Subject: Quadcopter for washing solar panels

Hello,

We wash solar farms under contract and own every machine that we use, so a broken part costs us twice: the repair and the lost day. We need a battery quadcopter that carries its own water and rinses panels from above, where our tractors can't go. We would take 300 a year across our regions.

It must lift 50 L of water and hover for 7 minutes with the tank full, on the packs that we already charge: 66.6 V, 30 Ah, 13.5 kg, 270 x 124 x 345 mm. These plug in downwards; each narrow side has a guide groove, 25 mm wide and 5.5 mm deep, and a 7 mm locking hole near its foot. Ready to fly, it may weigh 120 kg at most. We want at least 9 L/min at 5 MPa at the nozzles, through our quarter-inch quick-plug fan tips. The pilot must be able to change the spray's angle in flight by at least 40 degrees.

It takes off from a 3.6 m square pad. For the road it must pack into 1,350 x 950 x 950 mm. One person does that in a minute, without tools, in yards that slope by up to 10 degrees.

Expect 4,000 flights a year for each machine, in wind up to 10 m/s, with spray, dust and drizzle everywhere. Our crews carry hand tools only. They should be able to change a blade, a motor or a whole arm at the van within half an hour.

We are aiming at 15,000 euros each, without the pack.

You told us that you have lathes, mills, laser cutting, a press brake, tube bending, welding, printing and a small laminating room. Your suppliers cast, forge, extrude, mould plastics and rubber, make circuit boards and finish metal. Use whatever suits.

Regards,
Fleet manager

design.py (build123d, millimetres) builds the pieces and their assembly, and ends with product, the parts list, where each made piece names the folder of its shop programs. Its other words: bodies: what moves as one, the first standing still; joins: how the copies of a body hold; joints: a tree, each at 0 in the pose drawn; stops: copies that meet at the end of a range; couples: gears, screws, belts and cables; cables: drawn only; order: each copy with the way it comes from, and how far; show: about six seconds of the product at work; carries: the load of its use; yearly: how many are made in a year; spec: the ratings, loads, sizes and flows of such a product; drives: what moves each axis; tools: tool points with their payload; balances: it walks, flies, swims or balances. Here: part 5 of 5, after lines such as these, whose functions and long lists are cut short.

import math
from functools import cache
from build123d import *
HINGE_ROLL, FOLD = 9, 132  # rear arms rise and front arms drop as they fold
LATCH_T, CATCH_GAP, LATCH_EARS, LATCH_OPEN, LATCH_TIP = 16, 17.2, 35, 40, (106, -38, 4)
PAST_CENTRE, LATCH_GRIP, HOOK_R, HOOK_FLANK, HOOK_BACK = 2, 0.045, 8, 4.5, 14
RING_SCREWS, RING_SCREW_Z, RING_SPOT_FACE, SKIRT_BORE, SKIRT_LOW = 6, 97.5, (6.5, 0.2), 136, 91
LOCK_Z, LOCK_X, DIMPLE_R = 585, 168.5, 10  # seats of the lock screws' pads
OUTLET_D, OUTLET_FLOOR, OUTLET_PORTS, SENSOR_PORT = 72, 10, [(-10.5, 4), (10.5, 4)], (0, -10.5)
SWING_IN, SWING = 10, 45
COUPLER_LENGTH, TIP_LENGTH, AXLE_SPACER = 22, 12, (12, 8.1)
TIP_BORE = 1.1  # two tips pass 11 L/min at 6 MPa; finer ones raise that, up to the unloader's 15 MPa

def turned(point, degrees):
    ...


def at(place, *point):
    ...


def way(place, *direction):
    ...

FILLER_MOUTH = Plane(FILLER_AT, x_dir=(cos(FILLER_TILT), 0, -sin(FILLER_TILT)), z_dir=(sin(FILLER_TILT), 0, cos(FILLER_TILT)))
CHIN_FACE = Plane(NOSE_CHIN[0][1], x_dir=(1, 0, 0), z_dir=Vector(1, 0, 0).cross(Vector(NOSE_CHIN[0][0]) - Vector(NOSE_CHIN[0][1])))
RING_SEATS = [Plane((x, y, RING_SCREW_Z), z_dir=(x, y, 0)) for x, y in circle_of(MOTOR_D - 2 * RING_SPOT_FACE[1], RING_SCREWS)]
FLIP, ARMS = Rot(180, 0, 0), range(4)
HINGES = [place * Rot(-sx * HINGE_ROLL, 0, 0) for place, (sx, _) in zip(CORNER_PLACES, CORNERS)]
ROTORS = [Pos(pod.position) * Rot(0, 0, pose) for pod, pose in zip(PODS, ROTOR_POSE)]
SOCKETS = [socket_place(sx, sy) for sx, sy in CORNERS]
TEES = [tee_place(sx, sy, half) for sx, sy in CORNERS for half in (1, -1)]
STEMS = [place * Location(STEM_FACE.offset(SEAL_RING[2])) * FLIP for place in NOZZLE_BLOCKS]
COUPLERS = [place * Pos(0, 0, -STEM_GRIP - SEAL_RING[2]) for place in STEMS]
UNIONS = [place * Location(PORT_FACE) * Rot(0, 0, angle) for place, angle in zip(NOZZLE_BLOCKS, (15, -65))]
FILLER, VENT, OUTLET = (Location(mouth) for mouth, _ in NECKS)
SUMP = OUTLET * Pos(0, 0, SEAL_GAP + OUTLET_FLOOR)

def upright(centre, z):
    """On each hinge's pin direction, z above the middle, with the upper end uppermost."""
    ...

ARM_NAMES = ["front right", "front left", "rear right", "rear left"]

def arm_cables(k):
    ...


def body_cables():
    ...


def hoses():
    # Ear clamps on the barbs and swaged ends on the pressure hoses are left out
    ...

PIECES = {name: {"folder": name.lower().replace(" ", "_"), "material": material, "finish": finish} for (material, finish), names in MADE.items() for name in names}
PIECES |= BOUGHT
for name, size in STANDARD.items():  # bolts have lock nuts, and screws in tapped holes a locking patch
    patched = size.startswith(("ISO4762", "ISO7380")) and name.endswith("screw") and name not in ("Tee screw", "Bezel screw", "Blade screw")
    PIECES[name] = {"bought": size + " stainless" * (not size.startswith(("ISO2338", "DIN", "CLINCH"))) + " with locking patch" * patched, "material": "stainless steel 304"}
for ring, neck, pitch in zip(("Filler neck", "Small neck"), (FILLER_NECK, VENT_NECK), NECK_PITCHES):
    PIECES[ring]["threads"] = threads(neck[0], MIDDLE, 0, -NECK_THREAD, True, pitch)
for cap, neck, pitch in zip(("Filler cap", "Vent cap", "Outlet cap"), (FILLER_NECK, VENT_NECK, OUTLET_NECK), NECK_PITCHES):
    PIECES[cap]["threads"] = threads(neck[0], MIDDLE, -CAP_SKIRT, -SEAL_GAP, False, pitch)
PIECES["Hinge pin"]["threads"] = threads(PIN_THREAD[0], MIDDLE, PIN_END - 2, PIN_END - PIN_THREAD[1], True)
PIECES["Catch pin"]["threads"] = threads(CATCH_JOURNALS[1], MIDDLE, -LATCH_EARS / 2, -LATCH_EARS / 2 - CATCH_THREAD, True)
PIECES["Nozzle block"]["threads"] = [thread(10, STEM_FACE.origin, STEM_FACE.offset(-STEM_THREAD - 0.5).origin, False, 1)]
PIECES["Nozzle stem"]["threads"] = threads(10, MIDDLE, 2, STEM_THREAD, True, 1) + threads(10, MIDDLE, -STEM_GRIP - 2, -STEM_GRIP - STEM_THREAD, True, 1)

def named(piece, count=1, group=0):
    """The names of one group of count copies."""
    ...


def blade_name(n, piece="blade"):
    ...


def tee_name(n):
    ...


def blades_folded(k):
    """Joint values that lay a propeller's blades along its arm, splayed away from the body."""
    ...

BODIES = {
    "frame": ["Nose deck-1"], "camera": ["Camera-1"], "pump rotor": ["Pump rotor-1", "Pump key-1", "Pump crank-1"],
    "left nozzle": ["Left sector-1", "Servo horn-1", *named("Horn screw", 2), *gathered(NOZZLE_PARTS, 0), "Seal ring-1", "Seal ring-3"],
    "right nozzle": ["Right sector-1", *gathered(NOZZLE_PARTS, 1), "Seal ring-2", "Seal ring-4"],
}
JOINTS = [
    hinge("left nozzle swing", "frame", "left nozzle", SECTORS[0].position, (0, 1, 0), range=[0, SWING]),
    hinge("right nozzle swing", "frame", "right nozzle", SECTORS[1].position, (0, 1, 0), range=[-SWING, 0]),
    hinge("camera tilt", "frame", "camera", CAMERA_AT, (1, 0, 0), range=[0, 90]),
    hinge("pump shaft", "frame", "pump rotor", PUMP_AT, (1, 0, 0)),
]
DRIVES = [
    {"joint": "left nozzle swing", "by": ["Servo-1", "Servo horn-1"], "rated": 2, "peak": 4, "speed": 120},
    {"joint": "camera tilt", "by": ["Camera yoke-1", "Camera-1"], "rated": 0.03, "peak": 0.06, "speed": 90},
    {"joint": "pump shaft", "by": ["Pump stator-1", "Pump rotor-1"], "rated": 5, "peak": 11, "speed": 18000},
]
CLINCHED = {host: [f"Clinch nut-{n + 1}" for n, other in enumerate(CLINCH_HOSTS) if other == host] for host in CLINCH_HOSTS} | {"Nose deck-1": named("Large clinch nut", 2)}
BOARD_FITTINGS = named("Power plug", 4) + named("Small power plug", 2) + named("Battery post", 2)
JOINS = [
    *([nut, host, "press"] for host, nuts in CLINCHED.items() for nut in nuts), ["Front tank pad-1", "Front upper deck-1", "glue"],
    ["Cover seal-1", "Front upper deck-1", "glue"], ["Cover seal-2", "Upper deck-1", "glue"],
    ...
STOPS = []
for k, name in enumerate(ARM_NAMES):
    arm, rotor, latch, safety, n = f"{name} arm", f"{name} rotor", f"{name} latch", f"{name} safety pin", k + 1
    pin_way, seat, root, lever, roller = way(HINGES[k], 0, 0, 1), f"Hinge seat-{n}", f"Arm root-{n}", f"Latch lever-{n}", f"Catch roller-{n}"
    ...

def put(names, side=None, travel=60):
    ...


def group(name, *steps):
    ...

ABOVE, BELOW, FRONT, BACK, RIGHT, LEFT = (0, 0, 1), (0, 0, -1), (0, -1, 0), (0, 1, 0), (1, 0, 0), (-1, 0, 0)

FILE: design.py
def leg_steps(n):
    steps = [put(f"Leg-{n + 1}")] + [{"put": [f"Foot-{k + 1}"], "along": f"Leg-{n + 1}"} for k in (n, n + 2)]
    for k in (n, n + 2):
        across = way(SOCKETS[k], 0, 1, 0)
        steps += [put(f"Leg socket-{k + 1}", way(SOCKETS[k], 0, 0, 1)), put(f"Leg bolt-{k + 1}", across), put(f"Leg nut-{k + 1}", -across, 20)]
    return [group(f"leg {n + 1}", *steps), put(f"@leg {n + 1}", BELOW)]


def tee_steps(k):
    out = way(TEES[2 * k], 0, 0, 1)
    return [put(tee_name(2 * k), out, 40), put(tee_name(2 * k + 1), -out, 40), put([*named("Tee screw", 3, k), f"Crossbar bolt-{k + 1}"], out, 50), put([*named("Tee nut", 3, k), f"Crossbar nut-{k + 1}"], -out, 20)]


def arm_steps(k):
    n, out, up, side = k + 1, way(HINGES[k], 1, 0, 0), way(upright((0, 0), 0)[k], 0, 0, 1), way(HINGES[k], *turned((0, -1), PAST_CENTRE), 0)
    outer, inner, bushes, pin_way = named("Bearing outer ring", 2, k), named("Bearing inner ring", 2, k), named("Hinge bush", 2, k), way(HINGES[k], 0, 0, 1)
    return [
        group(f"latch {n}", put(f"Hinge seat-{n}"), put(f"Latch lever-{n}", side, 40), put(f"Latch washer-{n}", side, 40), put([f"Latch pivot-{n}", f"Safety pin-{n}"], up, 50)),
        put(named("Seat pin", 2, k), out, 20), put(f"@latch {n}", out), put(named("Seat screw", 4, k), out),
        group(f"roller {n}", put(f"Catch roller-{n}"), put(f"Roller bush-{n}", pin_way, 20)),
        group(f"shroud {n}", put(f"Pod shroud-{n}"), {"put": [f"Lamp lens-{n}"], "path": [list(out * 6), [0, 0, -60]]}),
        group(
            f"bell {n}", put(f"Bell-{n}"), put(f"Motor shaft-{n}", ABOVE, 100), put([f"Magnet ring-{n}", f"Shaft collar-{n}"], BELOW, 80),
            *(put(screw, way(ROTORS[k], *seat.z_dir), 20) for screw, seat in zip(named("Ring screw", RING_SCREWS, k), RING_SEATS)),
        ),
        group(
            f"motor {n}", put(f"Motor base-{n}"), put([outer[1], inner[1]], BELOW, 70), put([f"Outer spacer-{n}", f"Inner spacer-{n}"], BELOW), put([outer[0], inner[0]], BELOW, 20),
            put(named("Stator pin", 2, k), ABOVE, 20), put(f"Stator-{n}", ABOVE), put(named("Stator screw", 3, k), ABOVE, 20),
            put(f"@bell {n}", ABOVE, 90), put(f"Shaft washer-{n}", BELOW), put(f"Shaft screw-{n}", BELOW),
        ),
        group(f"mount {n}", put(f"Motor mount-{n}"), put(f"Mount pin-{n}", ABOVE, 20)),
        group(
            f"arm {n}", put(f"Arm root-{n}"), put(bushes[0], pin_way, 20), put(bushes[1], -pin_way, 20), put(f"Arm tube-{n}", out, 80),
            put(f"Root bolt-{n}", up, 80), put(f"Root nut-{n}", -up, 20), put(f"Tube collar-{n}", out, 120),
            put(f"@mount {n}", ABOVE), put(f"Clamp cap-{n}", BELOW), put(named("Clamp screw", 4, k), BELOW, 30),
            put(named("Lamp post", 2, k), ABOVE, 20), put(f"Lamp board-{n}", ABOVE, 20), put(named("Lamp screw", 2, k), ABOVE, 20),
            put(f"@shroud {n}", ABOVE, 80), put(f"@motor {n}", ABOVE, 80), put(named("Base screw", 4, k), BELOW),
            put(f"Speed controller-{n}", BELOW), put(named("Controller screw", 4, k), BELOW), put(f"Pod cover-{n}", BELOW, 100), put(named("Pod screw", 3, k), BELOW, 100),
        ),
        put(f"@roller {n}", -side, 30), put(f"@arm {n}", out, 40), put(f"Hinge pin-{n}", pin_way, 90), put(f"Hinge spring-{n}", -pin_way, 20), put(f"Hinge nut-{n}", -pin_way, 20),
        put(f"Catch pin-{n}", pin_way, 50), put(f"Catch nut-{n}", -pin_way, 20),
    ]


def propeller_steps(k):
    washers, pair = named("Thrust washer", 4, k), (2 * k, 2 * k + 1)
    return [
        *(group(f"blade {b + 1}", put(blade_name(b, "spar")), put(blade_name(b), ABOVE, 30)) for b in pair),
        put(f"Hub-{k + 1}", ABOVE, 20), put(named("Hub screw", 4, k), ABOVE, 40), put(named("Blade bush", 2, k), ABOVE, 30), put(named("Friction ring", 2, k), ABOVE, 30),
        put(washers[::2], ABOVE, 30), *(put(f"@blade {b + 1}", ABOVE, 30) for b in pair), put(washers[1::2], ABOVE, 20),
        put(f"Hub plate-{k + 1}", ABOVE, 20), put(named("Lock washer", 2, k), ABOVE, 20), put(named("Hub plate screw", 2, k) + named("Blade screw", 2, k), ABOVE, 40),
    ]


def nozzle_steps(n, sector_name):
    along = way(STEMS[n], 0, 0, -1)
    return group(
        f"nozzle {n + 1}", put(f"Nozzle block-{n + 1}"), put(f"Seal ring-{n + 1}", along, 20), put(f"Nozzle stem-{n + 1}", along, 20),
        put(f"Seal ring-{n + 3}", along, 20), put([f"Coupler-{n + 1}", f"Fan tip-{n + 1}"], along, 20),
        put(f"Hose elbow-{n + 1}", FRONT, 20), put(sector_name, BACK, 20), put(named("Nozzle block screw", 2, n), BACK, 20),
    )


FILLER_WAY, CHIN_WAY = FILLER_MOUTH.z_dir, CHIN_FACE.z_dir
ORDER = [
    put("Nose deck-1"), put(CLINCHED["Nose deck-1"], ABOVE, 20),
    *(group(f"rail {n + 1}", put(f"Rail-{n + 1}"), put(f"Rivet nut-{n + 1}", side, 20), put(named("Tank pad", 2, n), ABOVE, 20)) for n, side in enumerate((RIGHT, LEFT))),
    put(["@rail 1", "@rail 2"], ABOVE), put("Tail deck-1", BELOW),
    put(named("Cross member", 2) + named("Right corner block", 2) + named("Left corner block", 2), ABOVE, 80), put(named("Block screw", 8) + named("Frame pin", 8), BELOW, 30),
    put(named("Crush sleeve", 12), ABOVE, 80),
    *leg_steps(0), *leg_steps(1), put(named("Socket screw", 12), ABOVE, 80),
    put(named("Crossbar", 2)[:1], FRONT), put(named("Crossbar", 2)[1:], BACK), *(step for k in ARMS for step in tee_steps(k)),

    put([*named("Grommet", 2), "Large grommet-1"], ABOVE, 20), put(["Whip base-1", "Whip-1"], BELOW, 20), put(["Whip base-2", "Whip-2"], BELOW, 20), put(named("Whip nut", 2), ABOVE, 20),
    put(["Camera yoke-1", "Camera-1"], ABOVE), put("Nose shell-1", (0, -0.5, -1), 80), put(named("Chin screw", 4), ABOVE, 60),
    put("Camera bezel-1", CHIN_WAY, 20), put(named("Bezel screw", 2), CHIN_WAY, 20), put(named("Bezel nut", 2), -CHIN_WAY, 10),
    put(["Damper pad-1", "Power module-1", "Flight supply-1", "Radio-1", *named("RTK receiver", 2), *named("Board spacer", 6)], ABOVE), put("Flight controller-1", ABOVE), put(named("Module screw", 12), ABOVE),
    group("distribution board", put("Distribution board-1"), put(BOARD_FITTINGS, ABOVE, 30)),
    put("Hub board-1", ABOVE), put("@distribution board", ABOVE), put(named("Board screw", 6), ABOVE),
    put("Feed bracket-1", BELOW, 20), put(named("Bracket screw", 2), BELOW, 20), put(["Feed pump-1", "Left feed pump-1", "Flow meter-1"], FRONT), put(named("Feed screw", 6), BACK, 20),
    *(group(deck_name, put(deck_name), put(CLINCHED[deck_name], BELOW, 20)) for deck_name in ("Front upper deck-1", "Upper deck-1")),
    put(["@Front upper deck-1", "@Upper deck-1"], ABOVE), put([*named("Small grommet", 2), *named("Cover seal", 2), "Front tank pad-1"], ABOVE, 20),
    put(named("Rail pin", 8), ABOVE, 80), put(named("Block screw", 8, 1) + named("Frame pin", 8, 1), ABOVE, 30),
    put("Battery socket-1", ABOVE), put(named("Battery socket screw", 2), ABOVE),
    group("pump motor", put(["Pump stator-1", "Pump rotor-1"]), put("Pump key-1", BACK, 20)),
    group("pressure pump", put(["Pressure pump-1", "Pump crank-1"]), put("@pump motor", LEFT), put(named("Pump motor screw", 4), LEFT, 80)),
    group(
        "pump plate", put("Pump plate-1"), put(CLINCHED["Pump plate-1"] + named("Bobbin", 4), ABOVE, 20), put(named("Bobbin screw", 4), BELOW, 20),
        put("Pump controller-1", BELOW), put(named("Pump controller screw", 4), BELOW), put("@pressure pump", BELOW), put(named("Pump screw", 4), ABOVE, 30),
    ),
    group(
        "cradle", put("Battery cradle-1"), put("Rivet nut-3", LEFT, 20), put("Rivet nut-4", RIGHT, 20), put("Battery guide-1", LEFT, 20), put("Battery guide-2", RIGHT, 20),
        put(named("Guide screw", 2), RIGHT, 20), put(named("Guide screw", 2, 1), LEFT, 20), put(named("Battery pad", 2), ABOVE, 20),
        put("@pump plate", BELOW), put(named("Bobbin screw", 4, 1), ABOVE, 20),
    ),
    put("@cradle", BELOW, 100), put(named("Frame bolt", 8) + named("Cradle bolt", 4), ABOVE, 100), *(put(nut, BELOW, 20) for nut in named("Frame nut", 12)),
    nozzle_steps(0, "Left sector-1"), nozzle_steps(1, "Right sector-1"),
    group(
        "head", put("Head housing-1"), put("Sector axle-1", FRONT, 30), put(["Servo-1", "Servo horn-1"], BACK, 30), put(named("Servo screw", 2), BACK),
        put("@nozzle 1", FRONT, 30), put(named("Horn screw", 2), FRONT, 30), put("@nozzle 2", FRONT, 30), put("Axle spacer-1", FRONT, 20),
        put("Head lid-1", FRONT, 20), put(named("Lid screw", 4), FRONT, 20), put("Axle cover-1", FRONT, 20), put(named("Axle cover screw", 4), FRONT, 20),
        put("Head driver-1", LEFT, 20), put(named("Driver screw", 2), LEFT),
    ),
    group(
        "equipment", put("Equipment plate-1"), put(CLINCHED["Equipment plate-1"], BELOW, 20), put("Radar-1", FRONT, 20), put(named("Radar screw", 2), FRONT, 30), put("Radar-2", BELOW, 20), put(named("Radar screw", 2, 1), BELOW, 30),
        put("Valve-1", ABOVE, 20), put(named("Valve screw", 2), ABOVE, 80),
    ),
    put("@equipment", ABOVE, 40), put(named("Bar saddle", 2), BELOW, 40), *(put(screw, ABOVE, 20) for screw in named("Saddle screw", 4)),
    put(named("Head post", 2), BELOW, 30), put("@head", BELOW, 40), put(named("Post screw", 2), ABOVE, 40),
    *(step for k in ARMS for step in arm_steps(k)),
    group("nose cover", put("Nose cover-1"), put(named("RTK antenna", 2), ABOVE, 20), put(named("Antenna nut", 2), BELOW, 60)),
    put("@nose cover", ABOVE, 120), put("Tail cover-1", ABOVE, 120), put(named("Cover screw", 8), ABOVE),
    group(
        "sump", put("Outlet cap-1"), put("Level sensor-1", BELOW, 30), *(put([f"Outlet elbow-{n}", f"Tank coupling-{n}"], BELOW, 30) for n in (1, 2)),
        put(["Small gasket-2", "Strainer-1"], ABOVE, 40),
    ),
    group("filler cap", put("Filler cap-1"), put("Filler gasket-1", -FILLER_WAY, 20)), group("vent cap", put("Vent cap-1"), put("Small gasket-1", BELOW, 20)),
    group(
        "tank", put("Tank-1"), put("Filler neck-1", FILLER_WAY, 20), put("Small neck-1", ABOVE, 20), put("Small neck-2", BELOW, 20),
        put("@sump", BELOW), put("Filler screen-1", FILLER_WAY, 80), put("@filler cap", FILLER_WAY, 30), put("@vent cap", ABOVE, 30),
    ),
    put("@tank", ABOVE, 600), *({"put": [f"Lock pad-{n + 1}"], "path": [[side * (DIMPLE_R + 1), 0, 0], [0, 0, -80]]} for n, side in enumerate((1, -1))),
    put("Tank lock screw-1", RIGHT), put("Tank lock screw-2", LEFT),
    put("Battery-1", ABOVE, 420), put("Battery lock screw-1", RIGHT, 30), put("Battery lock screw-2", LEFT, 30),
    *(step for k in ARMS for step in propeller_steps(k)),
]


def running(turns):
    return {**{f"{name} rotor": 360 * turns for name in ARM_NAMES}, "pump shaft": 360 * turns}


PARKED = {joint: value + 3600 * joint.endswith("rotor") for k in ARMS for joint, value in blades_folded(k).items()}

product = {
    "name": "Solar panel washing quadcopter, 50 L",
    "yearly": 300,
    "balances": True,
    "pieces": PIECES,
    "bodies": BODIES,
    "joins": JOINS,
    "joints": JOINTS,
    "stops": STOPS,
    "couples": [{"follows": "right nozzle swing", "drive": "left nozzle swing", "ratio": -1, "between": ["Right sector-1", "Left sector-1"]}],
    "drives": DRIVES,
    "tools": [{"on": "Tank-1", "at": [0, -70, 520], "payload_kg": 50}],
    "carries": [{"on": ["Tank-1"], "newtons": 490}],
    # Water: sump and strainer > a right and a left feed pump, side by side, each with its non-return valve > flow meter > pressure pump and unloader > valve > two hoses > blocks, stems and fan tips.
    # Rails:
    #   66.6 V, 215 A in hover and 560 A for seconds: battery with its fuse and main switch > socket > two 35 mm2 leads > distribution board.
    #   A short behind either tap draws 1.1 to 2.5 kA from the full pack (75.6 V). Their fuses are 10 x 38 sand-filled cartridges that break 50 kA at 600 V DC.
    #   Flight 12 V, 3 A: its own fused tap on the distribution board > left rail > flight supply > diode on the hub board > flight controller.
    #     The equipment rail stands by for it through a fuse and a second diode, and cannot pull it down.
    #   Equipment 12 V, 20 A (14 A used): a second fused tap > left rail > power module > hub board, where each branch has its own fuse.
    #   5 V, 0.1 A: current-limited regulator on the equipment rail, for flow meter and level sensor.
    # Two CAN buses: the rotor bus joins only the flight controller and the four speed controllers, and carries no 12 V; all else is on the equipment bus.
    #   Bus leads have four-pin plugs of one pin-out, whose fourth pin is 12 V or open; the liquid sensors have three pins, and the flight controller's inputs six.
    # Rotors: 150 A board plug > 8 AWG pair (48 A, 126 A for seconds) > speed controller > three phase leads > stator. No encoders, no brakes.
    #   Each controller takes its CAN lead from the hub board and feeds its pod's lamp board with 12 V.
    # Pressure pump: board plug > 10 AWG pair (22 A, 55 A for seconds) > pump controller > three phase leads and the thermistor's; its CAN lead runs in the right rail.
    #   The controller allows 11 N m (15 MPa) for ten seconds and then holds 5 N m (7 MPa), so a blocked tip slows the pump and doesn't overheat it.
    # Feed pumps: one switched 12 V lead each (4 A) from the power module, which takes its commands over its CAN lead.
    # Battery: a CAN lead from the socket's data contacts, through the right rail, reports charge, cell voltages and temperature.
    # Radars, head driver, flow meter, level sensor: one lead each from the hub board. The head driver feeds servo and valve.
    # Camera, radio, RTK receivers: one lead each from the flight controller. Coaxial leads go on to the four antennas.
    # Stop: the remote's motor stop disarms all controllers over CAN, and the battery's switch cuts the 66.6 V rail.
    "cables": [*(run for k in ARMS for run in arm_cables(k)), *body_cables(), *hoses()],
    "order": ORDER,
    "show": [
        {"move": {**running(2), "camera tilt": 70}, "seconds": 1, "steady": True},
        {"move": {**running(5), "left nozzle swing": SWING}, "seconds": 1, "steady": True},
        {"move": {**running(8), "left nozzle swing": 0}, "seconds": 1, "steady": True},
        {"move": {**running(10), "left nozzle swing": SWING, "camera tilt": 0}, "seconds": 1, "steady": True},
        {"move": {**{joint: value for joint, value in PARKED.items() if joint.endswith("rotor")}, **{f"{name} safety pin": 40 for name in ARM_NAMES}}, "seconds": 0.5},
        {"move": {**PARKED, **{f"{name} latch": LATCH_OPEN for name in ARM_NAMES}}, "seconds": 0.8},
        # One side is folded after the other, rear arm first, which keeps the weight well between the feet.
        *({"move": {f"{ARM_NAMES[k]} fold": FOLD}, "seconds": 0.6} for k in (2, 0, 3, 1)),
    ],
    "spec": {
        "grams": 54500, "size": [None, None, 820], "volts": 66.6, "watts": 14000, "run_hours": 0.12,
        "loads": [{"on": "Hub-1", "newtons": 480, "way": [0, 0, 1]}, {"on": "Hub-4", "newtons": 480, "way": [0, 0, 1]}],  # a rotor's greatest thrust
        "flows": [
            {"of": "water", "bar": 0.05, "in": list(at(FILLER, 0, 0, -5)), "out": list(at(SUMP, OUTLET_PORTS[0][0], OUTLET_PORTS[0][1] + 14, 9.5)), "bore": 7},
            *({"of": "water", "bar": 150, "in": list(at(union, 0, 14, 7.5)), "out": list(at(coupler, 0, 0, 3 - COUPLER_LENGTH - TIP_LENGTH)), "bore": TIP_BORE} for union, coupler in zip(UNIONS, COUPLERS)),
        ],
    },
}
